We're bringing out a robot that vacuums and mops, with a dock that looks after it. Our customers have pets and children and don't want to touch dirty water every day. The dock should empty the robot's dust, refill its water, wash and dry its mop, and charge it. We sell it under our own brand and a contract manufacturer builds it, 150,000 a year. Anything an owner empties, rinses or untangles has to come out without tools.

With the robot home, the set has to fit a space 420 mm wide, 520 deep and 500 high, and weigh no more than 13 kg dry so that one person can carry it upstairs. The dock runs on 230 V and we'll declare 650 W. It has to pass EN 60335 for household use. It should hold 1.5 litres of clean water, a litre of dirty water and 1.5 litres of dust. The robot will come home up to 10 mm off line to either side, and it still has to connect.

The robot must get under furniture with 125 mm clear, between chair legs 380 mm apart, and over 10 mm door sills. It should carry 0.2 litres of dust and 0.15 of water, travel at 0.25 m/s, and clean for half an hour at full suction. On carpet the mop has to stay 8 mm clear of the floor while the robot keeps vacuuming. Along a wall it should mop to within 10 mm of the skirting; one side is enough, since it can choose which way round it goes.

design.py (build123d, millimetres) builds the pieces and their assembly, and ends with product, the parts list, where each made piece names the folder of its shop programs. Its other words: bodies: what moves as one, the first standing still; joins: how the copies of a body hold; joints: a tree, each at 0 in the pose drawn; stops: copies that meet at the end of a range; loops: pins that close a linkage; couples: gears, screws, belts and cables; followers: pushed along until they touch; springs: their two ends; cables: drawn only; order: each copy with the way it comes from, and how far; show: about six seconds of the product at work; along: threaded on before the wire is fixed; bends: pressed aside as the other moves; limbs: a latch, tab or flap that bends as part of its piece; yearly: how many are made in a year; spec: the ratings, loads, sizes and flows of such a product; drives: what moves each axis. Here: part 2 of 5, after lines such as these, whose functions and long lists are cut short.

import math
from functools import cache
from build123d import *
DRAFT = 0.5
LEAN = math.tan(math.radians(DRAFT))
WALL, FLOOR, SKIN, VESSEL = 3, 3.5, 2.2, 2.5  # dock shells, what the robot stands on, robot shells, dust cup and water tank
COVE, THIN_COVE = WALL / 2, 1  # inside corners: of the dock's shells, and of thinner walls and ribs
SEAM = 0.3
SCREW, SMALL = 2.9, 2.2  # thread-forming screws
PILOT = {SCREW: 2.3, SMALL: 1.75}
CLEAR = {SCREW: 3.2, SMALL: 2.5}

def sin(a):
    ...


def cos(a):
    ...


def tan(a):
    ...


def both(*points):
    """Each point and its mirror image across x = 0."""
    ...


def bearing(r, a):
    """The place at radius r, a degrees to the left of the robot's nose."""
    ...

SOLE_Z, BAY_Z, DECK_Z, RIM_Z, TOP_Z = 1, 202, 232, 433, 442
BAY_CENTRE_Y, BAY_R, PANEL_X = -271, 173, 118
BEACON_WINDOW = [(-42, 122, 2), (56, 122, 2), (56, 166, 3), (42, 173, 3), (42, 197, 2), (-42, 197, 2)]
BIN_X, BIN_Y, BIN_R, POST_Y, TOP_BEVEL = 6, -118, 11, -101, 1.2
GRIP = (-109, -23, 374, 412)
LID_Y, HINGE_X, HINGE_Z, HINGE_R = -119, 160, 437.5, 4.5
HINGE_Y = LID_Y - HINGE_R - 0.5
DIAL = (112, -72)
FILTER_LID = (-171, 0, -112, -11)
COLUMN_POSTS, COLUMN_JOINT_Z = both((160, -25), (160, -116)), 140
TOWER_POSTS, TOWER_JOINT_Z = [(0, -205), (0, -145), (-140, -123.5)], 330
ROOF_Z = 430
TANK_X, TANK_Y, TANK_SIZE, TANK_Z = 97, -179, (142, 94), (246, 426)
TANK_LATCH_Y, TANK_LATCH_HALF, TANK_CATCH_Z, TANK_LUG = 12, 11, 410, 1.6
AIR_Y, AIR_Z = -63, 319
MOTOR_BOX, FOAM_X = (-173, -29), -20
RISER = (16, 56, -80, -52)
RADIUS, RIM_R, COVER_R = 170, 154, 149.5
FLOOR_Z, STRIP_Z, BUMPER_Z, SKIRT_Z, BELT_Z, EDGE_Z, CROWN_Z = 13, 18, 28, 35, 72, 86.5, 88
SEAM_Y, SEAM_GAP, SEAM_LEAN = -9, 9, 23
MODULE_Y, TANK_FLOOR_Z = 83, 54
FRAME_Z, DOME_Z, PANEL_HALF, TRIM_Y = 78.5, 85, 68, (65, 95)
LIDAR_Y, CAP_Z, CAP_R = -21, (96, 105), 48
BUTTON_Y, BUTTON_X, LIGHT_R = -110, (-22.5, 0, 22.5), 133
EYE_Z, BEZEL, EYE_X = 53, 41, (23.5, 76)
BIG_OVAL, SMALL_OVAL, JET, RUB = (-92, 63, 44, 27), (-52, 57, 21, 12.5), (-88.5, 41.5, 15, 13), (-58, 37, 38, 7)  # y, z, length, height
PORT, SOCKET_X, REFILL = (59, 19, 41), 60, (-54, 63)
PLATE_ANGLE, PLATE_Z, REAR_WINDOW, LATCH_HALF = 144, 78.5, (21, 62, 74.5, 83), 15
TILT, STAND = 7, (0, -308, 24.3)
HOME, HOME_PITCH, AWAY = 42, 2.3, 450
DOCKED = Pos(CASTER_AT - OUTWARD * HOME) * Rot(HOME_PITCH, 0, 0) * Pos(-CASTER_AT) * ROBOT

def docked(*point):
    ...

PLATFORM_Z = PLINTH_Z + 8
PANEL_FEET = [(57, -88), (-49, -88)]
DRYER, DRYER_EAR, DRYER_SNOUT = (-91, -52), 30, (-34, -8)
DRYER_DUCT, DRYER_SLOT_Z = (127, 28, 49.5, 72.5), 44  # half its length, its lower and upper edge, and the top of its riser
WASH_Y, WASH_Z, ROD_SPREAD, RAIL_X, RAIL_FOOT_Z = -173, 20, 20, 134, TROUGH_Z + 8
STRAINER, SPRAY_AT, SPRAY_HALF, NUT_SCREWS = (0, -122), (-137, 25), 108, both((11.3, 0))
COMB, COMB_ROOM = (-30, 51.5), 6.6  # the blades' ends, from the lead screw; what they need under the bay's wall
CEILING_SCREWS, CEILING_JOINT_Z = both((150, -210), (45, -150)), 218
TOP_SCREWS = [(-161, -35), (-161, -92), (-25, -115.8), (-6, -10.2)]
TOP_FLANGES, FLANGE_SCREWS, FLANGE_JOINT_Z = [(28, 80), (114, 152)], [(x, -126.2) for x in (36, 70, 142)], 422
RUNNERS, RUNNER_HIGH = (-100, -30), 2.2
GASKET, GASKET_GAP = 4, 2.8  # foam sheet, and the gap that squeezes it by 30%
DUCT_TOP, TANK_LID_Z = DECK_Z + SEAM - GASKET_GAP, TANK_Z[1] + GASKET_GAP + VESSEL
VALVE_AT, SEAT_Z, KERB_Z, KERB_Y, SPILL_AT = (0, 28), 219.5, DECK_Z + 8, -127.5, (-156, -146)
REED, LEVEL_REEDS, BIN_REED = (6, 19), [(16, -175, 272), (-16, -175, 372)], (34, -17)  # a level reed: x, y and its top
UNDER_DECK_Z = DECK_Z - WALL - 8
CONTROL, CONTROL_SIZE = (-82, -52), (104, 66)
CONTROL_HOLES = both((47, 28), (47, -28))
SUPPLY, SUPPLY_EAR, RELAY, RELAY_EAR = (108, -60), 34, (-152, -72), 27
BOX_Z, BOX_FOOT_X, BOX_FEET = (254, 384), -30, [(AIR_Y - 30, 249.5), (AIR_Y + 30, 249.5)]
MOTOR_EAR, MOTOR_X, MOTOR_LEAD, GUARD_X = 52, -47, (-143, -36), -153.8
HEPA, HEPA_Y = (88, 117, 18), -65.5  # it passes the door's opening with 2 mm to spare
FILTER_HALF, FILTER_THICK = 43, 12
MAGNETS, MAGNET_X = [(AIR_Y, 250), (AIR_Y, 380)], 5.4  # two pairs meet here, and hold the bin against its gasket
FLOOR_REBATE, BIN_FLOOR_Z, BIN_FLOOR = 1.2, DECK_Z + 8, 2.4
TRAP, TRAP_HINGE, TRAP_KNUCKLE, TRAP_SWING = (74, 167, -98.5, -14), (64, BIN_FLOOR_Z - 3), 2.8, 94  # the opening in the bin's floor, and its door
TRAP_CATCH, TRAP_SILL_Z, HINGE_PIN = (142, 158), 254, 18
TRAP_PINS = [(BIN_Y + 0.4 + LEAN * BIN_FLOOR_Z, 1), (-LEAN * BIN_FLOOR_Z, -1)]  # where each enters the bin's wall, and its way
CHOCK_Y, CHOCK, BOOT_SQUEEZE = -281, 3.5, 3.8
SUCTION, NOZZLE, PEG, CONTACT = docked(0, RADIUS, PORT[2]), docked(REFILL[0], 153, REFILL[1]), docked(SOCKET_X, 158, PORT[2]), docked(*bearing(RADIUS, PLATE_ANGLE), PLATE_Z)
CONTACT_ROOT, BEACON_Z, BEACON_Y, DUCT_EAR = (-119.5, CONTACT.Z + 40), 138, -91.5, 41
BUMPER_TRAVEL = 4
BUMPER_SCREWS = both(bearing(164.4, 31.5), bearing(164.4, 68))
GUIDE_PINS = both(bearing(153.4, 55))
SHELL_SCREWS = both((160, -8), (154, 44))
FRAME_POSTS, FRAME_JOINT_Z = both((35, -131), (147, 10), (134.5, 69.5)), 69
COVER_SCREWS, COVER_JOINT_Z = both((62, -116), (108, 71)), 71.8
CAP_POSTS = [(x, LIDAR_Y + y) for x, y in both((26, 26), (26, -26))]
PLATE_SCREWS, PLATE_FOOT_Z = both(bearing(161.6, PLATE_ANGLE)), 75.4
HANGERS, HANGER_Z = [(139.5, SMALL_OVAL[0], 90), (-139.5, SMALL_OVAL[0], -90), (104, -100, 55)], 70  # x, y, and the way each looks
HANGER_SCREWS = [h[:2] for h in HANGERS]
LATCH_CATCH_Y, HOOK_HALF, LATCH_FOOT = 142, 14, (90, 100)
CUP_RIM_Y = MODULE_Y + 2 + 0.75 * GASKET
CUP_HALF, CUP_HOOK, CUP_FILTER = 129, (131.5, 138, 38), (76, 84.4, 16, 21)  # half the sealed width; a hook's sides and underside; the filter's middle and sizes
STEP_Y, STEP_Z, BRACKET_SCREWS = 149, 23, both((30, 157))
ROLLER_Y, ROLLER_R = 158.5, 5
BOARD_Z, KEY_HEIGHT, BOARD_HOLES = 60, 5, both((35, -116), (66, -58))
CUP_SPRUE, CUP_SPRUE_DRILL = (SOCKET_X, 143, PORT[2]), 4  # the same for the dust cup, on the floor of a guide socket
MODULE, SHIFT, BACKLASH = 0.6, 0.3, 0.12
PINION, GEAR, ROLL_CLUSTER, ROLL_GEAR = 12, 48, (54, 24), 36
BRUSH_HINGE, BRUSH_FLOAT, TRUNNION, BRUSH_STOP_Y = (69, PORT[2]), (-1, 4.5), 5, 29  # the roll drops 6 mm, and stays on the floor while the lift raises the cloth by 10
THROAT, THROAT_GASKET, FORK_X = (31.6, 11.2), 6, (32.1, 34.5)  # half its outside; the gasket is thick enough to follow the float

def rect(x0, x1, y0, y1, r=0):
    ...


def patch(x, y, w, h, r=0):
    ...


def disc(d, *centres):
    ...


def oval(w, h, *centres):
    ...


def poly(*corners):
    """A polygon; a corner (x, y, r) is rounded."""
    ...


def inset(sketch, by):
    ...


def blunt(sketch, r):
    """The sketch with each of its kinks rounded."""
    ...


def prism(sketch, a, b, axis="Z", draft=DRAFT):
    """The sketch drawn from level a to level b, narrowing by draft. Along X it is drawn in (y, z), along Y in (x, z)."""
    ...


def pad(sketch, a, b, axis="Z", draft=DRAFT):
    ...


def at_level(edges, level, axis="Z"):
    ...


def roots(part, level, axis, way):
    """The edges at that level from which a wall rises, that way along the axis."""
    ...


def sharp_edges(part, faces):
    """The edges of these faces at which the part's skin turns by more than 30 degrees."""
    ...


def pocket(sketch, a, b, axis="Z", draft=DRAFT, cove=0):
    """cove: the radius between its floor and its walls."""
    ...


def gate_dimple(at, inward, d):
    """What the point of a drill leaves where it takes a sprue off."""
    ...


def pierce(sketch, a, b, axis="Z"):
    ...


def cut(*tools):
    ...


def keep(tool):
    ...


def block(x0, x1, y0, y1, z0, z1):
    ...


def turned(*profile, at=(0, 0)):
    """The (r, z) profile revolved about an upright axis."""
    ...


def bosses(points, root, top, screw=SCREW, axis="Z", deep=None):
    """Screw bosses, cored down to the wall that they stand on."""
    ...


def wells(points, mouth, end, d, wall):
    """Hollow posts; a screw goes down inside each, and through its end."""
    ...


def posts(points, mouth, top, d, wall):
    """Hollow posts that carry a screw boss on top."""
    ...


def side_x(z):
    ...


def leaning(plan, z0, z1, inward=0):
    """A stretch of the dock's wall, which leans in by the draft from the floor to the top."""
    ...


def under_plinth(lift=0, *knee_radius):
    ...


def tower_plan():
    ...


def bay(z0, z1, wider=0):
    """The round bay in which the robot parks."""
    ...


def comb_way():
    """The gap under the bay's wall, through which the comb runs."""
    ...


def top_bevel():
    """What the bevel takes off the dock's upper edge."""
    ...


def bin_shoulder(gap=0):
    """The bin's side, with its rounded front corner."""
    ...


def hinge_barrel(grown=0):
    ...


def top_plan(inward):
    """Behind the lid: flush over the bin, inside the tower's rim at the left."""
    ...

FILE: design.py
def make_top_cover():
    with BuildPart() as p:
        pad(top_plan(0), RIM_Z + SEAM, TOP_Z)
        pocket(top_plan(WALL), RIM_Z, TOP_Z - WALL)
        ledge = inset(rect(*FILTER_LID, 6), 0)
        pad(inset(ledge, -1.9) & top_plan(0.5), TOP_Z - 1, TOP_Z - 2 * WALL + 0.4)
        pierce(ledge, TOP_Z - 2.4, TOP_Z)
        pierce(rect(-150, -2, FILTER_LID[2] + 2, FILTER_LID[3] - 2, 4), RIM_Z, TOP_Z)
        bosses(TOP_SCREWS, TOP_Z - 3, ROOF_Z, deep=7.6)
        for x0, x1 in TOP_FLANGES:  # they pass under the lid's hinge, and hold the end over the bin down
            pad(rect(x0, x1, LID_Y - 11, LID_Y + WALL), ROOF_Z, RIM_Z - SEAM, draft=0)
            pad(rect(x0, x1, LID_Y, LID_Y + WALL), RIM_Z - SEAM, RIM_Z + SEAM, draft=0)
        bosses(FLANGE_SCREWS, ROOF_Z, FLANGE_JOINT_Z, deep=8.6)
        for x, _ in both((HINGE_X, 0)):
            add(prism(hinge_barrel() + rect(HINGE_Y, LID_Y + 1, RIM_Z + SEAM, TOP_Z), x - 6, x + 6, "X", 0) & prism(patch(x, HINGE_Y, 10, 20), RIM_Z, TOP_Z + 1, draft=0.7))
            pierce(disc(2.7, (HINGE_Y, HINGE_Z)), x - 6, x + 6, "X")
            pocket(rect(x - 2.8, x + 2.8, HINGE_Y + 3.2, LID_Y + WALL + 0.5), RIM_Z, TOP_Z - WALL)
        pad(disc(74, DIAL), TOP_Z - 0.5, TOP_Z + 1.2, draft=40)
        pocket(disc(50.5, DIAL), TOP_Z + 2, RIM_Z, draft=1)
        pocket(disc(52.6, DIAL), TOP_Z + 1.5, TOP_Z, draft=45)  # leads the dial in
        tongue = rect(DIAL[0] - 43, DIAL[0] + 43, LID_Y + 4, -26, 22)
        pierce(tongue - inset(tongue, 1), TOP_Z - 0.4, TOP_Z + 0.01)
        pocket(rect(side_x(TOP_Z) - WALL - 0.2, 190, LID_Y - 1, POST_Y + SEAM), TOP_Z, RIM_Z)  # round the tower's post
        cut(top_bevel())
    return p.part


def make_filter_lid():
    with BuildPart() as p:
        pad(inset(rect(*FILTER_LID, 6), 0.4), TOP_Z - 2.4, TOP_Z, draft=0)
        frame = rect(-149.5, -2.5, FILTER_LID[2] + 2.5, FILTER_LID[3] - 2.5, 4)
        pad(frame - inset(frame, 1.8), TOP_Z - 2, TOP_Z - 8)
    return p.part


def make_dial():
    """Cap and holder of the odour cartridge."""
    with BuildPart() as p:
        add(turned((0, 5.5), (27, 5.5), (31, 4.6, 2), (31.5, 1.2), (25, 1.2, THIN_COVE), (24.9, -8), (22.9, -8), (22.7, 3.1, THIN_COVE), (0, 3.1)))
        pierce(disc(50) - disc(48), 5, 6)
        pad(oval(40, 3), 5, 6.5, draft=5)
    return p.part


def bin_plan():
    return tower_plan() & rect(BIN_X - 1.2, 250, BIN_Y + 0.4, 50)


@cache
def bin_room():
    """Its step takes the floor, which the suction draws upward."""
    room = leaning(bin_plan(), DECK_Z - 4, RIM_Z - SEAM - WALL, WALL)
    return room.fillet(COVE, sharp_edges(room, room.faces()) - at_level(room.edges(), DECK_Z - 4)) + leaning(bin_plan(), DECK_Z - 5, BIN_FLOOR_Z + BIN_FLOOR, WALL - FLOOR_REBATE)


def grip_outline(grown):
    y0, y1, z0, z1 = GRIP
    return poly((y0 - grown, z1 + grown, 3 + grown), (y0 - grown, z0 - grown, 16 + grown), (y1 + grown, z0 - grown, 16 + grown), (y1 + grown, z1 + grown, 3 + grown))


def make_dock_bin():
    with BuildPart() as p:
        add(leaning(bin_plan(), DECK_Z + SEAM, RIM_Z - SEAM))
        flap = poly((BIN_Y + 0.6, DECK_Z + SEAM), (BIN_Y - 1.15, RIM_Z - SEAM), (BIN_Y + 8, RIM_Z - SEAM), (BIN_Y + 8, DECK_Z + SEAM))
        add((leaning(tower_plan(), 225, 440) - leaning(tower_plan(), 225, 440, WALL)) & prism(flap, 170, 190, "X", 0))
        keep(prism(bin_shoulder(), 0, 200, "X", 0))
        cut(bin_room())
        pierce(grip_outline(2), 170, 190, "X")
        pierce(patch(AIR_Y, AIR_Z, 70, 90, 8), 0, 14, "X")  # outlet, behind a screen
        pierce(Sketch() + [patch(y, DECK_Z, 4.6, 2 * RUNNER_HIGH + 0.6) for y in RUNNERS], 0, 14, "X")
        pierce(poly((BIN_X, DECK_Z), (BIN_X + 2.5, DECK_Z), (BIN_X, DECK_Z + 4.5)), RISER[2] - 6, RISER[3] + 3, "Y")  # rides up on the duct's gasket
        pierce(disc(2.75, TRAP_HINGE), BIN_Y - 2, 2, "Y")  # the door's pins turn here
        pierce(rect(TRAP_CATCH[0] - 1.5, TRAP_CATCH[1] + 2.5, TRAP_SILL_Z, TRAP_SILL_Z + 13, 1), BIN_Y - 2, BIN_Y + 8, "Y")  # and its button is pressed here
        pierce(disc(10.2, *MAGNETS), MAGNET_X, MAGNET_X + 3.03, "X")
        pierce(disc(2, *[(DIAL[0] + x, DIAL[1] + y) for x, y in both((8, 8), (8, -8))]), RIM_Z - 5, RIM_Z)  # a little air is drawn in past the odour cartridge
    return p.part


def make_bin_grip():
    with BuildPart() as p:
        pad(grip_outline(1.95), 181, 153, "X", 1)
        keep(leaning(tower_plan(), 360, 425))
        pocket(grip_outline(0), 181, 155, "X", 1)
        y0, y1, _, z1 = GRIP
        pad(poly((y0 + 7, z1 + 0.6), (y0 + 7, z1 - 13, 3), (y1 - 7, z1 - 13, 3), (y1 - 7, z1 + 0.6)), 154, 174, "X", 1)  # the bar that the fingers pull
        fillet(at_level(p.edges(), 155, "X"), THIN_COVE)
        pocket(rect(y0 + 9, y1 - 9, z1 - 11, z1 - 0.8, 1.5), 153, 172, "X", 1, cove=THIN_COVE)
    return p.part


def tank_plan(inward=0):
    x, y = (v / 2 - inward for v in TANK_SIZE)
    return poly((-x, -y, 32 - inward), (x, -y, 32 - inward), (x, y, 9 - inward), (-x, y, 9 - inward))


def tank_latches(out, half):
    """The plan of the lid's latches, at both ends of a tank."""
    return flipped(rect(TANK_SIZE[0] / 2 - 2, TANK_SIZE[0] / 2 + out, TANK_LATCH_Y - half, TANK_LATCH_Y + half))


def make_tank():
    """It stands on its skirt, which keeps the valve off the ground."""
    z0, z1 = TANK_Z
    with BuildPart() as p:
        pad(tank_plan(), z1, DECK_Z)
        pad(tank_latches(TANK_LUG, TANK_LATCH_HALF - 1) - tank_latches(TANK_LUG + 1, TANK_LATCH_HALF - 3) + tank_latches(TANK_LUG, 1), z1, TANK_CATCH_Z)
        pocket(tank_plan(WALL), z1, z0 + WALL, cove=COVE)
        pocket(tank_plan(WALL + LEAN * (z1 - DECK_Z) - 0.4), DECK_Z, z0, cove=COVE)
        pierce(patch(0, 0, 30, 120) + patch(0, TANK_LATCH_Y, 160, 24), DECK_Z, DECK_Z + 2.5)  # a spill runs through here
        pierce(disc(14.05, VALVE_AT), z0, z0 + 3)
    return p.part


def make_tank_lid():
    """Shuts the tank on its gasket, and comes off by its two latches to fill, empty or wipe it."""
    low, end, catch = TANK_LID_Z - VESSEL, TANK_SIZE[0] / 2 + TANK_LUG, TANK_CATCH_Z
    arm = [(0.2, TANK_LID_Z), (2.3, TANK_LID_Z), (1.95, catch - 9), (0.9, catch - 9), (0.6, catch - 4), (-1.1, catch - 0.6), (-1.1, catch), (0, catch)]
    with BuildPart() as p:
        pad(tank_plan(-0.5) + tank_latches(TANK_LUG + 2.3, TANK_LATCH_HALF + 3), low, TANK_LID_Z, draft=0)
        pad(tank_plan(WALL + 0.3) - tank_plan(WALL + 2.2), low + 0.5, TANK_Z[1] - 3, draft=1)
        pad(patch(0, 0, 85, 61, 12), low, TANK_LID_Z - 22, draft=5)
        skirt = tank_plan(WALL + 1).face()
        fillet([edge for edge in roots(p.part, low, "Z", -1) if skirt.is_inside((*tuple(edge.position_at(0.5))[:2], 0))], THIN_COVE)  # outside the skirt lies the gasket
        pocket(patch(0, 0, 80.6, 56.6, 9.8), TANK_LID_Z, TANK_LID_Z - 22 + VESSEL, draft=5, cove=COVE)
        pierce(disc(1.5, (55, 30)), low, TANK_LID_Z)  # vent
        for side in (1, -1):
            pocket(rect(side * (end - 1.2), side * (end + 0.4), TANK_LATCH_Y - TANK_LATCH_HALF - 0.3, TANK_LATCH_Y + TANK_LATCH_HALF + 0.3), TANK_LID_Z, low, draft=0)
            add(prism(poly(*[(side * (end + out), z) for out, z in arm]), 0, 2 * TANK_LATCH_Y, "Y", 0) & prism(patch(side * end, TANK_LATCH_Y, 12, 2 * TANK_LATCH_HALF), TANK_LID_Z, catch - 10))
    return p.part


def make_tank_handle():
    """Bridges the well in the tank's lid."""
    with BuildPart() as p:
        pad(patch(0, 0, 108, 16, 4), 0, VESSEL, draft=0)
        pad(patch(0, 0, 76, 15, 3) - patch(0, 0, 72.4, 11.4, 1.2), 0.5, -5)
    return p.part


def make_tank_gasket():
    with BuildPart() as p:
        pad(tank_plan(-0.3) - tank_plan(WALL + 0.2), 0, GASKET, draft=0)
    return p.part


# ---- Robot shells
def ahead_of_seam(gap=0):
    y = lambda z: SEAM_Y + gap - (EDGE_Z - z) * tan(SEAM_LEAN)
    return prism(poly((-200, 5), (y(5), 5), (y(100), 100), (-200, 100)), -200, 200, "X", 0)


def skin_r(z):
    return RADIUS - LEAN * (z - BUMPER_Z)


def ring(outer, inner, z0=BUMPER_Z, z1=EDGE_Z):
    """A layer of the robot's round wall, measured in from its face."""
    return turned((skin_r(z0) - outer, z0), (skin_r(z1) - outer, z1), (skin_r(z1) - inner, z1), (skin_r(z0) - inner, z0))


def rim(z0, *cove):
    """The wall from z0 up, and the sloping rim on top of it; cove rounds the corner between them inside."""
    r = skin_r(EDGE_Z)
    return turned((skin_r(z0), z0), (r, EDGE_Z, 1.5), (RIM_R, CROWN_Z, 0.8), (RIM_R, CROWN_Z - SKIN), (r - SKIN, EDGE_Z - SKIN + 0.2, *cove), (skin_r(z0) - SKIN, z0))


def side_oval(size, grown=0):
    y, z, length, height = size
    return oval(length + 2 * grown, height + 2 * grown, (y, z))


def eyes(grown=0):
    return Sketch() + [rect(s * (EYE_X[0] - grown), s * (EYE_X[1] + grown), EYE_Z - 21 - grown, EYE_Z + 21 + grown, 8 + grown) for s in (1, -1)]


def make_bumper():
    with BuildPart() as p:
        add(rim(BUMPER_Z, THIN_COVE))
        keep(ahead_of_seam())
        for side in (1, -1):
            add(prism(side_oval(RUB), side * 140, side * 175, "X", 0) & ring(-0.8, 1))
            pierce(side_oval(SMALL_OVAL), side * 140, side * 175, "X")
        pierce(side_oval(BIG_OVAL), 110, 175, "X")
        pierce(patch(*JET, 2), 120, 175, "X")
        pierce(eyes(), -175, -135, "Y")
        pierce(patch(0, EYE_Z, BEZEL + 0.2, BEZEL + 0.2, 7), -175, -150, "Y")
        panel = rect(-EYE_X[1] - 3.2, EYE_X[1] + 3.2, 10, EYE_Z + 24.2, 10)
        cut(prism(panel - inset(panel, 1), -175, -135, "Y", 0) & ring(-1, 0.4, 27))
        for x, y in BUMPER_SCREWS:
            add(prism(rect(x - 2.2, x + 2.2, BUMPER_Z - 1, BUMPER_Z + 7.2), y + 2.4, y - 16, "Y", -DRAFT) & ring(1, 30))
        pocket(disc(PILOT[SMALL] + 0.06, *BUMPER_SCREWS), BUMPER_Z, BUMPER_Z + 6)
    return p.part


def make_bumper_strip():
    with BuildPart() as p:
        add(turned((169.2, BUMPER_Z), (168.6, STRIP_Z + 3, 3), (164, STRIP_Z), (149, STRIP_Z), (149, STRIP_Z + 2), (163.4, STRIP_Z + 2, 3), (166.6, STRIP_Z + 4, COVE), (167, BUMPER_Z)))
        keep(ahead_of_seam())
        pad(disc(7, *BUMPER_SCREWS), STRIP_Z + 1.5, BUMPER_Z)
        pocket(disc(4.6, *BUMPER_SCREWS), STRIP_Z, BUMPER_Z - 2)
        pierce(disc(CLEAR[SMALL], *BUMPER_SCREWS), STRIP_Z, BUMPER_Z)
        pierce(oval(5.5, 5.2 + BUMPER_TRAVEL - 0.3, *[(x, y - BUMPER_TRAVEL / 2) for x, y in GUIDE_PINS]), STRIP_Z, STRIP_Z + 3)
    return p.part


def make_front_window():
    """Both dark windows, on one backing that carries the obstacle sensor."""
    with BuildPart() as p:
        add(prism(rect(-EYE_X[1] - 2, EYE_X[1] + 2, EYE_Z - 22.5, EYE_Z + 23, 9), -175, -135, "Y", 0) & ring(SKIN, SKIN + 1.6))
        add(prism(eyes(-0.1), -175, -135, "Y", 0) & ring(0.2, SKIN + 0.5))
        cut(prism(eyes(-2), -175, -135, "Y", 0) & ring(2.2, 6))
        for side in (1, -1):
            hollow = lambda grown: rect(side * (EYE_X[0] + 1.5 - grown), side * (48 + grown), EYE_Z - 19 - grown, EYE_Z + 19 + grown, 7 + grown)
            add(prism(hollow(1.3), -168, -154, "Y", 18) & ring(1, 30))
            pocket(hollow(0.6), -170, -156, "Y", 18)
        pierce(patch(0, EYE_Z, 35.4, 35.4, 6), -175, -150, "Y")
        bosses([(0, EYE_Z + 19.7), (0, EYE_Z - 19.7)], -166, -160, SMALL, "Y", 5.6)
    return p.part


def make_bezel():
    with BuildPart() as p:
        pad(patch(0, EYE_Z, BEZEL, BEZEL, 7), -165, -171, "Y", 0)
        keep(ring(-0.6, SKIN))
        add(prism(patch(0, EYE_Z, 35.4, 35.4, 7), -168, -160.5, "Y", 35) & ring(1, 30))
        pocket(patch(0, EYE_Z, 35, 35, 7.5), -171, -162.3, "Y", 34)
        pierce(patch(0, EYE_Z + 1, 19, 19, 3), -165, -158, "Y")
    return p.part


def make_side_window(side):
    ovals = [SMALL_OVAL, BIG_OVAL] if side > 0 else [SMALL_OVAL]
    backing = Sketch() + [side_oval(o, 2.5) for o in ovals] + ([rect(-75, -58, 54, 62)] if side > 0 else [])
    with BuildPart() as p:
        add(prism(backing, side * 105, side * 175, "X", 0) & ring(SKIN, SKIN + 1.3))
        for o in ovals:
            add(prism(side_oval(o, -0.1), side * 105, side * 175, "X", 0) & ring(0.2, SKIN + 0.5))
            cut(prism(side_oval(o, -2), side * 105, side * 175, "X", 0) & ring(2, 6))
    return p.part


def make_side_shell(side):
    top = BELT_Z - SEAM
    with BuildPart() as p:
        add(ring(0, SKIN, SKIRT_Z, top) - ahead_of_seam(SEAM_GAP))
        add((ring(3.3, 5.2, SKIRT_Z, top) & ahead_of_seam(SEAM_GAP + 2.4)) - ahead_of_seam(-6))  # tongue behind the bumper's gap
        add((ring(1, 4, SKIRT_Z, top) & ahead_of_seam(SEAM_GAP + 2.4)) - ahead_of_seam(SEAM_GAP))
        keep(prism(poly((-60, SKIRT_Z), (MODULE_Y - 0.5, SKIRT_Z, 6), (MODULE_Y - 0.5, 100), (-60, 100)), 100, 180, "X", 0))
        for x, y in SHELL_SCREWS[::2]:
            add(prism(rect(y - 4.5, y + 4.5, SKIRT_Z + 0.16, SKIRT_Z + 2.2), x - 4, 172, "X", -DRAFT) & ring(1, 40, SKIRT_Z))
            pierce(disc(CLEAR[SCREW], (x, y)) + poly((x, y - 1.6), (x, y + 1.6), (x - 6, y + 1.8), (x - 6, y - 1.8)), SKIRT_Z - 1, SKIRT_Z + 4)
        if side > 0:
            dimple = Plane((RADIUS, 4, 60), z_dir=(1, 0, 0))
            add(dimple * turned((0, -5.2), (4.2, -5.2), (8, -1.5), (0, -1.5)))
            cut(dimple * turned((0, -3.2), (3.2, -3.2), (6.8, 0.3), (0, 0.3)))
            spots = [(49 + 7.6 * (c + r % 2 / 2), 55 + 3.5 * r) for r in range(-4, 5) for c in range(-4, 4)]
            size = lambda y, z: 5.8 - 4 * math.hypot((y - 49) / 27, (z - 55) / 24)
            slot = lambda half: poly(*[(a * (half - 0.5 * corner), b * (0.35 + 0.5 * corner)) for a, b in ((1, 1), (-1, 1), (-1, -1), (1, -1)) for corner in (0, 1)[:: a * b]])
            pierce(Sketch([slot(max(size(y, z), 1.9) / 2).face().moved(Pos(y, z)) for y, z in spots if size(y, z) > 1.3]), 140, 175, "X")  # exhaust slots, their ends chamfered
    return p.part if side > 0 else p.part.mirror(Plane.YZ)


def radial(angle):
    """Turns what is drawn at the robot's nose round to the left."""
    return Rot(0, 0, angle)


def make_top_frame():
    top = FRAME_Z + SKIN
    with BuildPart() as p:
        add(rim(BELT_Z) - ahead_of_seam(SEAM_GAP))
        add(turned((RIM_R - 0.1, top - 1), (RIM_R, CROWN_Z - 1), (RIM_R + 2.4, CROWN_Z - 1), (RIM_R + 2.3, FRAME_Z), (RIM_R - 0.1, FRAME_Z)) - ahead_of_seam(SEAM_GAP))
        add(turned((0, FRAME_Z), (RIM_R + 2.2, FRAME_Z), (RIM_R + 2.1, 83.8), (RIM_R + 0.1, 83.8), (RIM_R, top), (0, top)))
        filler = turned((RIM_R + 1, 83.8), (166.2, 83.8), (166.3, BELT_Z), (164.3, BELT_Z), (164.2, 81.6), (RIM_R + 1, 81.6))
        add((filler & ahead_of_seam(SEAM_GAP + 1)) - ahead_of_seam(-5))  # floor of the bumper's gap
        end_wall = turned((RIM_R + 1, 85.9), (168.5, 85), (168.6, BELT_Z), (164.3, BELT_Z), (164.2, 81.6), (RIM_R + 1, 81.6))
        add((end_wall & ahead_of_seam(SEAM_GAP + 1.8)) - ahead_of_seam(SEAM_GAP))
        pocket(rect(-LATCH_HALF - 0.6, LATCH_HALF + 0.6, RIM_R + 2.45, 180), 90, 70)
        pierce(patch(0, LATCH_CATCH_Y - 4, 2 * HOOK_HALF + 2, 8), FRAME_Z, top)
        cut(prism(rect(*REAR_WINDOW, 1), 150, 175, "Y", 0) & ring(-1, SKIN + 0.5))
        for x, _ in both(bearing(RADIUS - 1, PLATE_ANGLE)):
            cut(prism(patch(x, PLATE_Z, 23, 7.4, 1), 110, 175, "Y", 0) & ring(-1, SKIN + 0.5))
            cut(prism(patch(x, PLATE_Z, 28.4, 10.4, 2.5), 110, 175, "Y", 0) & ring(-1, 0.9))
        bosses(PLATE_SCREWS, EDGE_Z - 1.4, PLATE_FOOT_Z, SMALL, deep=7.5)
        pierce(disc(64, (0, LIDAR_Y)), FRAME_Z, top)
        pierce(disc(CLEAR[SMALL], *CAP_POSTS), FRAME_Z, top)
        pierce(rect(-36, 36, BUTTON_Y - 8, BUTTON_Y + 24, 4), FRAME_Z, top)
        pierce(light_arc(2.2), FRAME_Z, top)
        wells(COVER_SCREWS, top, COVER_JOINT_Z, 6.8, 1.8)
        bosses(FRAME_POSTS, FRAME_Z, FRAME_JOINT_Z)
        bosses(HANGER_SCREWS, FRAME_Z, HANGER_Z, SMALL)
        y, z = BRUSH_HINGE
        pad(flipped(rect(FORK_X[0] - 0.3, FORK_X[1] + 0.3, y - 2.7, y + 2.7)), FRAME_Z + 0.5, z + TRUNNION / 2 + 0.3)  # these keep the brush housing's trunnions in their forks
        pad(flipped(rect(FORK_X[1], FORK_X[1] + 3, y - 0.9, y + 0.9)), FRAME_Z + 0.5, z + 21)
    return p.part


def dome(lift):
    """All that lies under the cover's crown, raised by lift."""
    sag, r = DOME_Z - FRAME_Z - 2 * SKIN, COVER_R + 5 * (lift < 0)
    crown = (COVER_R**2 + sag**2) / (2 * sag)
    edge = DOME_Z + lift - crown + math.sqrt(crown**2 - r**2)
    with BuildPart() as p:
        with BuildSketch(Plane.XZ):
            with BuildLine():
                RadiusArc((0, DOME_Z + lift), (r, edge), crown)
                Polyline((r, edge), (r, 60 + lift), (0, 60 + lift), (0, DOME_Z + lift))
            make_face()
        revolve(axis=Axis.Z)
    return Rot(0, 0, 90) * p.part


def light_arc(grown=0):
    with BuildSketch() as s:
        with BuildLine(mode=Mode.PRIVATE) as line:
            CenterArc((0, 0), LIGHT_R, -108, 36)
        SlotArc(line.line.edge(), 3.6 + 2 * grown)
    return s.sketch


def make_robot_cover():
    panel = rect(-PANEL_HALF, PANEL_HALF, -160, TRIM_Y[0])
    chevrons = [poly((s * 71, y), (s * 71, y + 1.3), (s * 150, y + 41.3), (s * 150, y + 40)) for y in range(-138, 118, 7) for s in (1, -1)]
    with BuildPart() as p:
        add(dome(0))
        add(prism(panel & disc(2 * COVER_R - 1), 70, 90, draft=0) & dome(1))
        add(turned((0, 75), (56, 75), (56, 85.9), (47, 86.8, 12), (43, 88.5), (0, 88.5), at=(0, LIDAR_Y)))
        cut(dome(-SKIN))
        cut(turned((0, 70), (54, 70), (54, 83.2), (45.5, 84.8), (42, 86.3), (0, 86.3), at=(0, LIDAR_Y)))
        pierce(disc(114, (0, LIDAR_Y)) - disc(112, (0, LIDAR_Y)), 85.2, 90)
        pierce(disc(81, (0, LIDAR_Y)), 80, 90)
        pierce(oval(20.4, 6.4, *[(x, BUTTON_Y) for x in BUTTON_X]), 78, 90)
        pierce(light_arc(), 78, 90)
        bosses(COVER_SCREWS, 82.3, COVER_JOINT_Z + 1.8, deep=8.3)
        cut((prism(Sketch([c.face() for c in chevrons]), 80, 90, draft=0) & prism(disc(2 * COVER_R - 6), 79, 91, draft=0)) - dome(-0.25))
    return p.part


def make_trim_bar():
    y0, y1 = TRIM_Y
    with BuildPart() as p:
        add(prism(poly((-PANEL_HALF, y0 + SEAM), (PANEL_HALF, y0 + SEAM), (PANEL_HALF - 5, y1 - 5, 20), (0, y1 + 2, 250), (5 - PANEL_HALF, y1 - 5, 20)), 70, 90, draft=0) & dome(1.8))
        pad(oval(84, 5, (0, y0 + 3.5)), 85, 87.6, draft=10)
        cut(dome(0))
    return p.part


def make_light_guide():
    with BuildPart() as p:
        add(prism(light_arc(-0.05), 78, 90, draft=1) & dome(1))
        add(prism(light_arc(1.6), 70, 90, draft=0) & dome(-SKIN))
        cut(dome(-SKIN - 1.2))
    return p.part


def make_buttons():
    """Three keys on spring arms; each presses a switch on the main board."""
    with BuildPart() as p:
        add(prism(rect(-34, 34, BUTTON_Y + 16, BUTTON_Y + 22, 1), 80, 84, draft=0) & dome(-SKIN))
        for x in BUTTON_X:
            pad(rect(x - 2.5, x + 2.5, BUTTON_Y, BUTTON_Y + 17), 80, 81.15, draft=0)
            pad(oval(20, 6, (x, BUTTON_Y)), 80, 86, draft=1)
            pocket(oval(6, 3, (x - 5.5, BUTTON_Y), (x + 5.5, BUTTON_Y)), 80, 84.2, draft=1)
            pad(disc(3.4, (x, BUTTON_Y)), 85, BOARD_Z + 1.6 + KEY_HEIGHT + 0.5)
    return p.part


def make_lidar_cap():
    z0, z1 = CAP_Z
    with BuildPart() as p:
        add(turned((0, z1), (CAP_R - 3, z1, 1.2), (CAP_R, z0), (CAP_R - 2.2, z0), (CAP_R - 4.5, z1 - 2.2, THIN_COVE), (0, z1 - 2.2), at=(0, LIDAR_Y)))
        pierce(disc(80, (0, LIDAR_Y)) - disc(77.6, (0, LIDAR_Y)), z1 - 0.5, z1)
        bosses(CAP_POSTS, z1 - 2.2, FRAME_Z + SKIN, SMALL, deep=14)
    return p.part


def make_rear_window():
    x0, x1, z0, z1 = REAR_WINDOW
    with BuildPart() as p:
        add(prism(rect(x0 + 0.05, x1 - 0.05, z0 + 0.05, z1 - 0.05, 1), 150, 175, "Y", 0) & ring(0.2, SKIN))
    return p.part


def crescent(z0, z1, wall=0):
    """The rear module's plan between two heights; it narrows toward the rear."""
    with BuildPart() as p:
        pad(rect(-160, 160, z0 + wall, z1 - wall), MODULE_Y + 2, 175, "Y")
        keep(prism(disc(2 * (RADIUS - 1 - wall)), 0, 90, draft=0))
    return p.part

def round_vessel(room):
    """Rounds the corners in which the floor and the roof of the dust cup's or the water tank's room meet its walls."""
    flat = [face for face in room.faces() if abs(face.normal_at().Z) > 0.99]
    fillet([edge for edge in sharp_edges(room, flat) if edge.center().Y > MODULE_Y + 2.1], THIN_COVE)


def under_hooks(top):
    """The way for a finger to each of the dust cup's hooks."""
    return prism(flipped(rect(CUP_HOOK[0] - 1, CUP_HOOK[1] + 1, MODULE_Y - 7, 110)), 0, top, draft=0) & prism(disc(2 * (RADIUS - 1 - VESSEL)), 0, 90, draft=0)


def make_dust_cup():
    """Its two hooks reach through the module plate; pushed up, they let it off to be emptied and washed."""
    z0, z1, (w, h, z), (x0, x1, low) = BUMPER_Z + 0.2, TANK_FLOOR_Z, PORT, CUP_HOOK
    hook = poly((104, low - 0.1), (104, low + 2), (MODULE_Y - 5.5, low + 1.65), (MODULE_Y - 5.5, low + 0.3), (MODULE_Y - 1, low - 0.8), (MODULE_Y, low - 0.8), (MODULE_Y, low + 0.1))
    with BuildPart() as p:
        add(crescent(z0, z1))
        with BuildPart(mode=Mode.SUBTRACT) as room:
            add(crescent(z0, z1, VESSEL))
            pocket(rect(-w / 2 - 2, w / 2 + 2, z0, z1), 172, 156, "Y", 2)
            pocket(oval(40.4, 26.8, (SOCKET_X, z), (-SOCKET_X, z)), 172, 141, "Y", 6)
            pocket(flipped(rect(CUP_HALF - 2.8, CUP_HALF, z0 - 5, z1 + 5)), 115, MODULE_Y, "Y")  # end walls
            round_vessel(room.solids().sort_by(SortBy.VOLUME)[-1])
        pierce(rect(-CUP_HALF - 0.5, CUP_HALF + 0.5, MODULE_Y, CUP_RIM_Y), z0 - 1, z1 + 1)  # the gasket's place
        cut(under_hooks(z0 + VESSEL + 1))
        add(prism(hook, -150, 150, "X", 0) & prism(flipped(rect(x0, x1, z0, z1)), 104, MODULE_Y - 6, "Y") & prism(disc(2 * RADIUS - 4), z0, z1, draft=0))
        pocket(patch(0, z, w, h + 1, 2), 172, 158, "Y", 1)  # emptying port
        pierce(patch(0, z, w - 8, h - 6, 2), 150, 160, "Y")
        cut(prism(oval(35, 21.4, (SOCKET_X, z), (-SOCKET_X, z)), 165, CUP_SPRUE[1], "Y", 6))  # the dock's pegs centre the robot here
        pad(disc(8, (SOCKET_X, z)), 141.3, 139.8, "Y", 30)
        gate_dimple(CUP_SPRUE, (0, -1, 0), CUP_SPRUE_DRILL)
    return p.part


def make_water_tank():
    z0, z1 = TANK_FLOOR_Z, BELT_Z - 0.5
    with BuildPart() as p:
        add(crescent(z0, z1))
        cut(prism(rect(-LATCH_HALF - 0.3, LATCH_HALF + 0.3, 40, 80), 175, 165.6, "Y", 0))
        with BuildPart(mode=Mode.SUBTRACT) as room:
            add(crescent(z0, z1, VESSEL) & block(-200, 200, 0, 163.6, 0, 90))
            pocket(rect(REFILL[0] - 11.5, REFILL[0] + 11.5, z0, z1), 172, 150, "Y", 2)
            round_vessel(room.part)
        pocket(oval(18.6, 12.6, REFILL), 170, 152, "Y", 1)
        pierce(disc(8, REFILL) + disc(1, (REFILL[0] + 6.6, REFILL[1] + 2.5)), 145, 155, "Y")  # the valve's seat, and a vent beside it
    return p.part


def make_latch():
    """Its foot is welded on the water tank. A finger presses the cap down 3.4 mm, and the hook leaves the top frame with 0.3 mm to spare."""
    top, low, (under, over), (toe, heel), y = EDGE_Z + 0.4, TANK_FLOOR_Z + 3, (BELT_Z + 2.2, BELT_Z + 4.8), LATCH_FOOT, LATCH_CATCH_Y
    roof = lambda at: BELT_Z - 0.5 - LEAN * (at - MODULE_Y - 2)
    profile = poly((167.2, low), (170, low), (171, 62), (170, 68), (169.6, top - 0.6, 2), (RIM_R + 2.8, top + 0.8), (RIM_R + 2.8, top - 1.4), (167.2, top - 2.6, THIN_COVE),
                   (167.2, over, THIN_COVE), (toe, over, 2), (toe, roof(toe)), (heel, roof(heel)), (heel, under, 1), (167.2, under, THIN_COVE))
    hook = poly((y - 0.1, over - 1), (y - 0.1, FRAME_Z + 1.3), (y - 1.6, FRAME_Z + 1.3), (y - 6, over), (y - 6, over - 1))
    with BuildPart() as p:
        for side in (1, -1):
            pad(profile, 0, side * LATCH_HALF, "X")
            pad(hook, 0, side * HOOK_HALF, "X")
    return p.part


def make_roller_bracket():
    with BuildPart() as p:
        plan = disc(2 * RADIUS - 3) & rect(-58, 58, STEP_Y + 0.5, 180)
        pad(plan, STEP_Z, 14.5)
        pocket(blunt(inset(plan, 2), COVE), STEP_Z, 16.5, cove=THIN_COVE)
        pad(patch(0, ROLLER_Y, 22, 16.4, 2), 15, 2.5)
        pocket(patch(0, ROLLER_Y, 14.4, 12, 1), 2.5, 14.5)
        bosses(BRACKET_SCREWS, 16.5, STEP_Z, SMALL)
        pierce(disc(1.95, (ROLLER_Y, ROLLER_R)), -12, 12, "X")
    return p.part


# ---- Inside the dock
def riser_mouth():
    x0, x1, y0, y1 = RISER
    return rect(x0 - 0.3, x1 + 0.3, y0 - 2.7, y1 + 0.3, 0.6)


def make_duct_gasket():
    with BuildPart() as p:
        x0, x1, y0, y1 = RISER
        pad(riser_mouth() - rect(x0 + 3.2, x1 - 3.2, y0 + 0.8, y1 - 3.2, 2), 0, GASKET, draft=0)
    return p.part


def make_deck():
    under_side, (x0, x1, y0, y1) = DECK_Z - WALL, RISER
    with BuildPart() as p:
        pad(inset(tower_plan(), LEAN * DECK_Z + WALL / 2 + 0.15), under_side, DECK_Z, draft=0)
        wells(COLUMN_POSTS, DECK_Z, COLUMN_JOINT_Z, 8.6, 2.2)
        posts(TOWER_POSTS, under_side, TOWER_JOINT_Z, 8.6, 2.2)
        tray = inset(tower_plan(), LEAN * KERB_Z + WALL + 0.3) & rect(-200, 200, -260, KERB_Y)  # keeps a spill from the mains parts, and locates the tower
        pad((tray - inset(tray, 2) - disc(10, *TOWER_POSTS)) + rect(-130, -40, -7.4, -5.4) + disc(18.6, *valve_seats()), DECK_Z - 0.5, KERB_Z)
        pad(disc(8.6, SPILL_AT), under_side + 0.5, under_side - 10)  # the tray drains into the trough
        pocket(disc(6, SPILL_AT), DECK_Z + 0.1, under_side - 10.1)
        for x, y, top in LEVEL_REEDS:  # closed posts keep the reeds and their leads dry
            shoulder = top - REED[1]
            pad(disc(15.8, (x, y)), under_side, shoulder)
            pad(disc(10.4, (x, y)), shoulder, top + 2)
            pocket(disc(11.4, (x, y)), under_side, shoulder - 2.2)
            pocket(disc(REED[0] + 0.45, (x, y)), shoulder - 2.2, top)
        pad(disc(10.4, BIN_REED), under_side + 0.5, under_side - 12)
        pocket(disc(REED[0] + 0.3, BIN_REED), under_side - 12, under_side)
        pad(rect(-161, -159, AIR_Y - 40, AIR_Y + 15), DECK_Z - 0.5, BOX_Z[0])
        pad(Sketch() + [rect(BIN_X + 2, 150, y - 2, y + 2) for y in RUNNERS], DECK_Z - 0.5, DECK_Z + RUNNER_HIGH, draft=0)  # the bin slides on these
        pad(Sketch() + [rect(-146, 146, y - 1, y + 1) for y in (-190, -222)], under_side + 0.5, under_side - 7)
        pad(rect(x0 - 2.3, x1 + 2.3, y0 - 4.7, y1 + 2.3, 2) - riser_mouth(), under_side + 0.5, under_side - 2.5, draft=0)
        for y, z in BOX_FEET:  # forks for the motor housing's screws
            pad(rect(BOX_FOOT_X - 0.2, BOX_FOOT_X + 3, y - 5, y + 5), DECK_Z - 0.5, z + 3.5)
            pad(rect(BOX_FOOT_X - 12, BOX_FOOT_X + 1, y - 1.1, y + 1.1), DECK_Z - 0.5, z - 3.5)
            pierce(disc(CLEAR[SCREW], (y, z)) + poly((y - 1.6, z), (y + 1.6, z), (y + 1.7, z + 5), (y - 1.7, z + 5)), BOX_FOOT_X - 1, BOX_FOOT_X + 4, "X")
        bosses(CEILING_SCREWS, under_side, CEILING_JOINT_Z)
        bosses(under_deck_screws(), under_side, UNDER_DECK_Z, deep=9)
        pierce(riser_mouth(), under_side - 1, DECK_Z + 1)
        pocket(disc(14.3, *valve_seats()), KERB_Z, under_side - 1)
        pierce(disc(7.4, MOTOR_LEAD), under_side - 1, DECK_Z + 1)
    return p.part


def valve_seats():
    return [(side * TANK_X + VALVE_AT[0], TANK_Y + VALVE_AT[1]) for side in (1, -1)]


def under_deck_screws():
    return [(CONTROL[0] + x, CONTROL[1] + y) for x, y in CONTROL_HOLES] + [(x, y + s * ear) for (x, y), ear in ((SUPPLY, SUPPLY_EAR), (RELAY, RELAY_EAR)) for s in (1, -1)]


def slotted_foot(at, way, z, thick):
    """The notch of a foot that is moulded sideways: open toward way, round the screw."""
    at, way = Vector(at), Vector(way)
    side = Vector(-way.Y, way.X)
    corners = [at + side * 1.6, at - side * 1.6, at + way * 14 - side * 1.9, at + way * 14 + side * 1.9]
    pierce(disc(CLEAR[SCREW], at) + poly(*[(c.X, c.Y) for c in corners]), z - 0.5, z + thick + 0.5)


def beside_robot(gap):
    """The parked robot's round, that much larger."""
    return DOCKED * prism(disc(2 * (RADIUS + gap)), 0, 120, draft=0)


def make_back_panel():
    half = lambda z: PANEL_X + 1.7 - LEAN * (240 - z)
    front, behind = bay(20, 240), bay(20, 240, WALL)
    with BuildPart() as p:
        add(prism(poly((-half(30), 30), (half(30), 30), (half(BAY_Z), BAY_Z), (-half(BAY_Z), BAY_Z)), -150, -90, "Y", 0) & behind - front)
        cut(under_plinth(), comb_way())
        blocks = lambda w, h, r: Sketch() + [patch(x, z, w, h, r) for x, z in both((CONTACT.X, CONTACT.Z))]
        cut(prism(blocks(27, 27, 3) - blocks(24.6, 24.6, 2), -150, -112, "Y", 0) & bay(20, 240, 0.6))
        add((prism(blocks(25, 25, 4.5), -118, -152, "Y", 6) & behind) - beside_robot(2.5))
        cut(prism(blocks(20.6, 20.6, 3.8), -118, -152, "Y", 6) - beside_robot(4.7))
        pocket(blocks(10, 11.6, 1), -152, -128, "Y", 1)
        pegs = both((PEG.X, PEG.Z))  # home, they leave the sockets 0.6 mm of play sideways
        add((prism(oval(35.4, 15.4, *pegs), -101, -124, "Y", 6) + prism(oval(30.5, 10.5, *pegs), -124, -128.5, "Y", 35)) & behind)
        pocket(oval(31.4, 11.4, *pegs), -99, -124.6, "Y", 6)
        add(prism(disc(22, (NOZZLE.X, NOZZLE.Z)), -100, -110.5, "Y", 12) & behind)
        pocket(disc(18.2, (NOZZLE.X, NOZZLE.Z)), -98.6, -108.3, "Y", 12)
        pierce(disc(7, (NOZZLE.X, NOZZLE.Z)), -112, -100, "Y")
        for x, y in PANEL_FEET:
            add(prism(rect(x - 4.5, x + 4.5, PLATFORM_Z, PLATFORM_Z + 2.4), -107, y + 4, "Y") - bay(20, 240, 1))
            slotted_foot((x, y), (0, 1), PLATFORM_Z, 2.4)
        bosses(both((DUCT_EAR, SUCTION.Z)), -100.3, RISER[2] - 2.4, axis="Y", deep=14)
        bosses(both((CONTACT.X, CONTACT_ROOT[1])), -125.7, CONTACT_ROOT[0], SMALL, "Y", 6.7)
        pierce(patch(0, SUCTION.Z, 56.4, 20.4, 3) + poly(*BEACON_WINDOW), -120, -90, "Y")
    return p.part


def make_beacon_window():
    """Lets infrared through; two ribs on its back give the beacon a flat seat."""
    outline = poly(*BEACON_WINDOW)
    with BuildPart() as p:
        add(prism(inset(outline, SEAM), -120, -90, "Y", 0) & bay(20, 240, WALL + 1.5) - bay(20, 240))
        add(prism(inset(outline, -2), -120, -90, "Y", 0) & bay(20, 240, WALL + 1.5) - bay(20, 240, WALL + 0.05))
        cut(prism(inset(outline, 2.4), -120, -88, "Y", 0) - bay(20, 240, 2.2))
        add(prism(Sketch() + [rect(-37, 51, z - 0.8, z + 0.8) for z in (BEACON_Z - 7, BEACON_Z + 7)], -106, BEACON_Y, "Y") - bay(20, 240, 1))
    return p.part


def make_dryer_duct():
    """An open channel, which the trough's rear wall closes; drawn as it stands, z out from that wall. Its slots spread the dryer's air under the whole cloth."""
    (half, low, high, top), (x0, x1) = DRYER_DUCT, (DRYER[0] + x for x in DRYER_SNOUT)
    outline = poly((x0 - 2, low, 4), (half, low, 4), (half, high, 4), (x1 + 2, high, 3), (x1 + 2, top, 4), (x0 - 2, top, 4))
    with BuildPart() as p:
        pad(outline, 0, 12.5)
        pocket(inset(outline, 2), 0, 10.5, cove=THIN_COVE)
        pierce(oval(12, 1.6, *[(x, DRYER_SLOT_Z) for x in range(-115, 116, 23)]), 10, 13)
    return p.part


def boot_mouth():
    return prism(patch(0, SUCTION.Z, 57.2, 21.2, 4), -116, -94, "Y", 6.5)


def make_boot():
    """Soft foam, stretched over the duct's spigot; the parked robot squeezes it by a third."""
    with BuildPart() as p:
        pad(patch(0, SUCTION.Z, 72, 34, 8), -94, -116, "Y", 2)
        keep(bay(60, 240))
        cut(beside_robot(-1 - BOOT_SQUEEZE))
        cut(boot_mouth())
    return p.part


def duct_outline(inward=0, over=0):
    x0, x1, _, _ = RISER
    z, top = SUCTION.Z, DUCT_TOP + over
    return poly((-31 + inward, z - 13 + inward, 8 - inward), (31 - inward, z - 13 + inward, 8 - inward), (31 - inward, z + 10 + inward / 3, 12), (x1 - inward, z + 40 + inward / 3, 20),
                (x1 - inward, top), (x0 + inward, top), (x0 + inward, z + 46 - inward / 2, 20), (-31 + inward, z + 12 - inward / 2, 8 - inward))


def make_duct():
    _, _, y0, y1 = RISER
    with BuildPart() as p:
        pad(duct_outline(), y0, y1, "Y")
        pocket(duct_outline(2.4, 5), y0, y1 - 2.4, "Y", cove=THIN_COVE)
    return p.part


def make_duct_cover():
    y0, z = RISER[2], SUCTION.Z
    with BuildPart() as p:
        pad(duct_outline() + oval(2 * DUCT_EAR + 9, 9, (0, z)), y0, y0 - 2.4, "Y", 0)
        pad(patch(0, z, 56.2, 20.2, 3), y0 - 2, -101.5, "Y")
        pocket(patch(0, z, 52, 16, 1.5), y0, -102, "Y")
        pierce(disc(CLEAR[SCREW], *both((DUCT_EAR, z))), y0 + 1, y0 - 3, "Y")
    return p.part


def box_section(inward):
    return rect(AIR_Y - 52 + inward, AIR_Y + 52 - inward, BOX_Z[0] + inward, BOX_Z[1] - inward, 8 - inward)


def box_room():
    room = prism(box_section(WALL), MOTOR_BOX[0], MOTOR_BOX[1] - WALL, "X").solid()
    return room.fillet(THIN_COVE, at_level(room.edges(), MOTOR_BOX[1] - WALL, "X"))


def filter_room():
    return prism(patch(AIR_Y, AIR_Z, 2 * FILTER_HALF + 0.8, 121.6, 1), 0, MOTOR_BOX[1], "X")


def filter_slot(top):
    return prism(rect(FOAM_X, FOAM_X + FILTER_THICK + 0.2, AIR_Y - FILTER_HALF - 0.1, AIR_Y + FILTER_HALF + 0.1), BOX_Z[1] - 8, top, draft=0)


def box_pilots():
    """The feet's screw holes, and the slots that core the feet out."""
    return prism(disc(PILOT[SCREW] + 0.06, *BOX_FEET) + [patch(y, z + 4.2, 3.4, 2.4, 0.5) for y, z in BOX_FEET], BOX_FOOT_X, BOX_FOOT_X - 10, "X")


BOX_RIM = Plane((BIN_X - 2 - WALL - LEAN * (AIR_Z - DECK_Z) - GASKET_GAP, AIR_Y, AIR_Z), x_dir=(0, 1, 0), z_dir=(1, 0, LEAN)).location  # leans with the tower's wall


def make_motor_housing():
    (mouth, end), (z0, z1) = MOTOR_BOX, BOX_Z
    with BuildPart() as p:
        pad(box_section(0), mouth, end, "X")
        pad(patch(AIR_Y, AIR_Z, 2 * FILTER_HALF + 6.6, z1 - z0 - 2 * LEAN * (end - mouth), 3.5), end, 0, "X")  # pocket for the foam filter
        pad(Sketch() + [rect(BOX_FOOT_X - 12, BOX_FOOT_X, y - 3.3, y + 3.3) for y, _ in BOX_FEET], z0 + 2, BOX_FEET[0][1] - 3.5)
        cut(box_room(), filter_room(), filter_slot(z1), box_pilots(), BOX_RIM * block(-70, 70, -80, 80, 0, 10))
        pad(disc(94, (AIR_Y, AIR_Z)) - disc(90, (AIR_Y, AIR_Z)), end - 1, end - 14, "X")
        bosses([(AIR_Y, AIR_Z + side * MOTOR_EAR) for side in (1, -1)], end - WALL, MOTOR_X, axis="X")
        ribs = Sketch() + [Rot(0, 0, a) * rect(27, 80, -1, 1) for a in range(15, 360, 30)] & patch(0, 0, 2 * FILTER_HALF - 4, 116)
        pad(Pos(AIR_Y, AIR_Z) * ribs, end - 0.5, FOAM_X, "X")  # they hold the foam off the wall, so that the air is drawn through all of it
        pierce(disc(46, (AIR_Y, AIR_Z)) - [patch(AIR_Y + y, AIR_Z, 2, 50) for y in (-17.5, -10.5, -3.5, 3.5, 10.5, 17.5)], end - 4, end + 1, "X")  # 5 mm slots keep fingers from the impeller
        pierce(disc(7.4, MOTOR_LEAD), z0 - 1, z0 + 5)
    return p.part


def make_housing_gasket():
    with BuildPart() as p:
        pad(patch(0, 0, 2 * FILTER_HALF + 8, 128, 4) - patch(0, 0, 2 * FILTER_HALF, 120, 1), 0, GASKET, draft=0)
    return p.part


def make_motor_guard():
    """Holds the exhaust filter in line with its door, and keeps fingers from the motor while that is out."""
    w, h, deep = HEPA
    seat = patch(HEPA_Y, AIR_Z, w - 1, h - 1, 5)
    with BuildPart() as p:
        pad(box_section(WALL + LEAN * (GUARD_X - MOTOR_BOX[0]) + 0.06), GUARD_X, GUARD_X + WALL, "X")
        pad(inset(seat, -2) - seat, GUARD_X, GUARD_X - deep + 4, "X")
        fillet(roots(p.part, GUARD_X, "X", -1), 0.8)
        pocket(Sketch() + [patch(HEPA_Y + 7 * c, AIR_Z + 37.5 * r, 5, 35.5, 1) for c in range(-5, 6) for r in (-1, 0, 1)], GUARD_X, GUARD_X + WALL, "X")
    return p.part


def make_motor_mount():
    """The motor's screws press its bead flat, which parts inlet from outlet."""
    with BuildPart() as p:
        add(turned((23, 0), (29, 0), (29.5, -0.7), (30.5, -0.7), (31, 0), (44.9, 0), (45, 11), (42, 11), (42, 4), (23, 4)))
    return p.part


def floor_plan(inward):
    return inset(bin_plan(), LEAN * BIN_FLOOR_Z + WALL + inward)


def bin_front(z):
    """The inside of the bin's front wall."""
    return BIN_Y + 0.4 + WALL + LEAN * z


def make_bin_floor():
    """Carries the stack, and frames the door. Two cross ribs and the stack's gussets hold it flat on the duct's gasket against the suction."""
    (x0, x1, y0, y1), (c0, c1) = RISER, TRAP_CATCH
    foot, low, top, front = DECK_Z + SEAM, BIN_FLOOR_Z, BIN_FLOOR_Z + BIN_FLOOR, bin_front(BIN_FLOOR_Z)
    with BuildPart() as p:
        pad(floor_plan(-5), low, top, draft=0)
        pad(Sketch() + [rect(x, x + 2.4, BIN_Y, 0) for x in (x0, x1 - 2.4)] & floor_plan(-2), low, foot)
        stack = rect(x0, x1, y0 - 2.4, y1, 2)  # the dust rises through it
        pad(stack, low, 395)
        pad(stack, low, foot)
        add(prism(poly((front + 1, top), (-6, top), (y1, top + 36), (y0 - 2.4, top + 36)), x1 - 4, x1, "X", 0) & prism(rect(x1 - 2.9, x1 - 0.5, BIN_Y - 2, 2), low, top + 40))
        add(prism(rect(c0 - 5, c1 + 8.5, BIN_Y, front + 7.6), low, TRAP_SILL_Z + 17) & leaning(bin_plan(), low, 300, WALL + 0.05))  # hood that keeps the catch out of the dust
        fillet(roots(p.part, low, "Z", -1) + roots(p.part, top, "Z", 1), THIN_COVE)
        keep(prism(floor_plan(0.08 - FLOOR_REBATE), low, top, draft=0) + prism(floor_plan(0), low, foot) + prism(floor_plan(0.05), low, 396, draft=0))
        pierce(Sketch() + [rect(0, x1 + 1, y - 2.25, y + 2.25) for y in RUNNERS], DECK_Z, DECK_Z + RUNNER_HIGH)
        for y in (y0 + 1, (y0 + y1) / 2, y1 - 3):  # these ride up on the duct's gasket
            add(prism(poly((x0 - 5, low), (x0 - 5, foot + 2.5), (x0 + 0.5, foot), (x0 + 0.5, low)), y - 2, y + 2, "Y", 0) & prism(patch(x0, y, 9.6, 1.8), low, foot))
        pocket(rect(x0 + 2.4, x1 - 2.4, y0, y1 - 2.4, 2.8), foot, 396)
        pocket(rect(c0 - 3, c1 + 6.5, BIN_Y - 2, front + 5.6, THIN_COVE), low, TRAP_SILL_Z + 15, cove=THIN_COVE * 0.8)
        pad(disc(13.4, BIN_REED) - disc(10.15, BIN_REED), low, low - 3, draft=0)  # for the magnet that tells the dock the bin is in
        pierce(rect(*TRAP, 10), low, top)
    return p.part


def trap_pins(reach):
    """The door's pin holes, from that far outside the bin's walls."""
    bore = disc(2.47, TRAP_HINGE)
    return [prism(bore, y - way * reach, y + way * (HINGE_PIN + 0.3), "Y", 0) for y, way in TRAP_PINS]


def make_bin_door():
    """The suction draws it onto its gasket. With the bin out, a push of 12 N on its button lets it swing down until its heel meets the floor."""
    (x, z), r, (c0, c1), sill, wall = TRAP_HINGE, TRAP_KNUCKLE, TRAP_CATCH, TRAP_SILL_Z, bin_front(TRAP_SILL_Z)
    low, top = z - r, BIN_FLOOR_Z - GASKET_GAP
    plan = floor_plan(0.4 - FLOOR_REBATE) & rect(x - r, 200, BIN_Y, 0)
    arm = [(0.3, low), (2.5, low), (2.2, sill + 11), (1, sill + 11), (-1, sill + 7), (-1.1, sill), (0.1, sill)]
    with BuildPart() as p:
        pad(plan - rect(c0 - 1, c1 + 1, BIN_Y, wall + 0.3), low, top, draft=0)
        add(prism(disc(2 * r, TRAP_HINGE) + rect(x - r, x + r, low, z), BIN_Y, 0, "Y", 0) & prism(plan - rect(0, 200, wall + 17, -23), low, z + r))
        add(prism(poly(*[(wall + y, z) for y, z in arm]), c0 - 1, c1 + 1, "X", 0) & prism(rect(c0, c1, BIN_Y, wall + 5), low, sill + 12))
        cut(*trap_pins(1))
    return p.part


def make_floor_gasket():
    """Squeezed by 30%, between the bin's floor and its door."""
    with BuildPart() as p:
        opening = rect(*TRAP, 10)
        pad(inset(opening, -5) - opening, 0, GASKET, draft=0)
    return p.part


def make_bin_gasket():
    with BuildPart() as p:
        pad(patch(0, 0, 80, 100, 13) - patch(0, 0, 70, 90, 8), 0, GASKET, draft=0)
    return p.part


def make_rail_block():
    """Stands across the trough; x runs outward, and the lead screw lies on the x axis."""
    foot = RAIL_FOOT_Z - WASH_Z
    with BuildPart() as p:
        pad(rect(-31, 31, -9, 6.5, 2), 0, 3, "X", 0)
        pad(disc(8.4, (ROD_SPREAD, 0), (-ROD_SPREAD, 0)), 2, 7, "X")
        pad(Sketch() + [rect(y - 4.8, y + 4.8, foot, foot + 2.2) for y in (-26, 26)], 2, 13.5, "X")
        for y in (-26, 26):
            slotted_foot((9, y), (1, 0), foot, 2.2)
        pocket(disc(4.1, (ROD_SPREAD, 0), (-ROD_SPREAD, 0)), 0, 5.5, "X")
        pierce(disc(6.3), -1, 4, "X")
        pierce(disc(1.8, (5.2, 0), (-5.2, 0)), -1, 4, "X")
    return p.part


def make_guide_rod():
    with BuildPart() as p:
        pad(disc(4), -RAIL_X - 5, RAIL_X + 5, "X", 0)
    return p.part


def scrub_z(y):
    """The underside of the parked robot's cloth, above the lead screw."""
    return docked(0, 0, 0).Z + (WASH_Y + y - docked(0, 0, 0).Y) * tan(TILT + HOME_PITCH) - WASH_Z


def make_carriage():
    rods, deck = [(ROD_SPREAD, 0), (-ROD_SPREAD, 0)], lambda y, drop=0: (y, scrub_z(y) - 10 - drop)
    with BuildPart() as p:
        pad(poly((-20, -3), (20, -3), (23, 9), deck(48, 3), deck(48, 1), deck(-28, 1)), -1.2, 1.2, "X", 0)
        for way in (10, -10):
            pad(disc(8.4, *rods), 0, way, "X")
            pad(disc(14), 0, min(way, 6), "X")
            pad(poly(deck(-29), deck(50), deck(50, 2.4), deck(-29, 2.4)), 0, way, "X")
            pad(Sketch() + [rect(y - 1, y + 1, 3, deck(y, 1)[1]) for y in (-18.5, 18.5)], 0, way, "X")
        bosses(NUT_SCREWS, 1.2, 6, SMALL, "X", 5.4)
        for way in (10, -10):
            pocket(disc(4.4, *rods) + disc(10.3), way, 0, "X")
        fillet(roots(p.part, 1.2, "X", 1) + roots(p.part, -1.2, "X", -1), 0.6)
    return p.part


def make_scrubber():
    """A comb of soft blades, as long as the cloth is deep, that squeezes it as it passes."""
    with BuildPart() as p:
        pad(rect(-8, 8, COMB[0] - 0.5, COMB[1] + 0.5, 1), 0, 2.5, draft=0)
        pad(Sketch() + [rect(x - 1, x + 1, *COMB, 0.8) for x in (-6, -2, 2, 6)], 2, 10.4, draft=2)
    return p.part


CONTACT_SHEET, CONTACT_BEND, CONTACT_WIDTH, CONTACT_LEGS = 0.5, 1.5, 6, (4, 36.5, 25, 3.5)  # past the screw, down, forward, tip


def make_dock_contact():
    """Lies on its boss with the screw at the origin; -y is down the panel and -z toward the robot."""
    t, r, (tail, down, forward, tip) = CONTACT_SHEET, CONTACT_BEND, CONTACT_LEGS
    profile = poly((tail, 0), (tail, t), (-down - t, t, r + t), (-down - t, t - forward, r), (-down - tip, t - forward), (-down - tip, -forward), (-down, -forward, r + t), (-down, 0, r))
    with BuildPart() as p:
        pad(profile, -CONTACT_WIDTH / 2, CONTACT_WIDTH / 2, "X", 0)
        pierce(disc(CLEAR[SMALL]), -1, 1)
    return p.part


def make_control_board():
    with BuildPart() as p:
        pad(patch(0, 0, *CONTROL_SIZE, 2), 0, 1.6, draft=0)
        pierce(disc(CLEAR[SCREW], *CONTROL_HOLES), -1, 2)
    return p.part


# ---- Gears and their cases
@cache
def teeth(count, shift, module=MODULE):
    """An involute gear, 20 degrees. A pinion (shifted out) has a tooth on +x, a wheel a gap."""
    pitch = module * count / 2
    base, tip, root = pitch * cos(20), pitch + module * (1 + shift), pitch - module * (1.25 - shift)
    involute = lambda r: math.sqrt(max(r * r / base**2 - 1, 0)) - math.acos(min(base / r, 1))
    half = lambda r: math.degrees((module * (math.pi / 2 + 2 * shift * tan(20)) - BACKLASH / 2) / (2 * pitch) + involute(pitch) - involute(r))
    start, step, edges = max(base, root), 360 / count, []
    for k in range(count):
        middle = step * (k + (shift < 0) / 2)
        at = lambda r, side, turn=0: (r * cos(middle + turn + side * half(r)), r * sin(middle + turn + side * half(r)))
        for side in (-1, 1):
            edges.append(Edge.make_three_point_arc(at(start, side), at((start + tip) / 2, side), at(tip, side)))
            edges += [Edge.make_line(at(root, side), at(start, side))] if start > root else []
        edges += [Edge.make_line(at(tip, -1), at(tip, 1)), Edge.make_line(at(root, 1), at(root, -1, step))]
    face = Face(Wire(edges))
    return Sketch([face if face.normal_at().Z > 0 else -face])


PINION_LENGTH, SHAFT, PINION_PLAY = 4.7, 2.3, 0.03


def make_pinion():
    with BuildPart() as p:
        pad(teeth(PINION, SHIFT), 0, PINION_LENGTH, draft=0)
        pierce(disc(SHAFT + PINION_PLAY), -1, 6)
    return p.part


def make_cluster(wheel=GEAR, pinion=PINION):
    rim = MODULE * wheel - 6.5
    with BuildPart() as p:
        pad(teeth(pinion, SHIFT), 0, 5.5, draft=0)
        pad(teeth(wheel, -SHIFT), 5.5, 9.5, draft=0)
        pierce(disc(rim) - disc(6.4), 7.5, 10)
        if pinion > PINION:
            pierce(disc(10) - disc(6), -1, 4.6)
        pierce(disc(2.7), -1, 10)
    return p.part
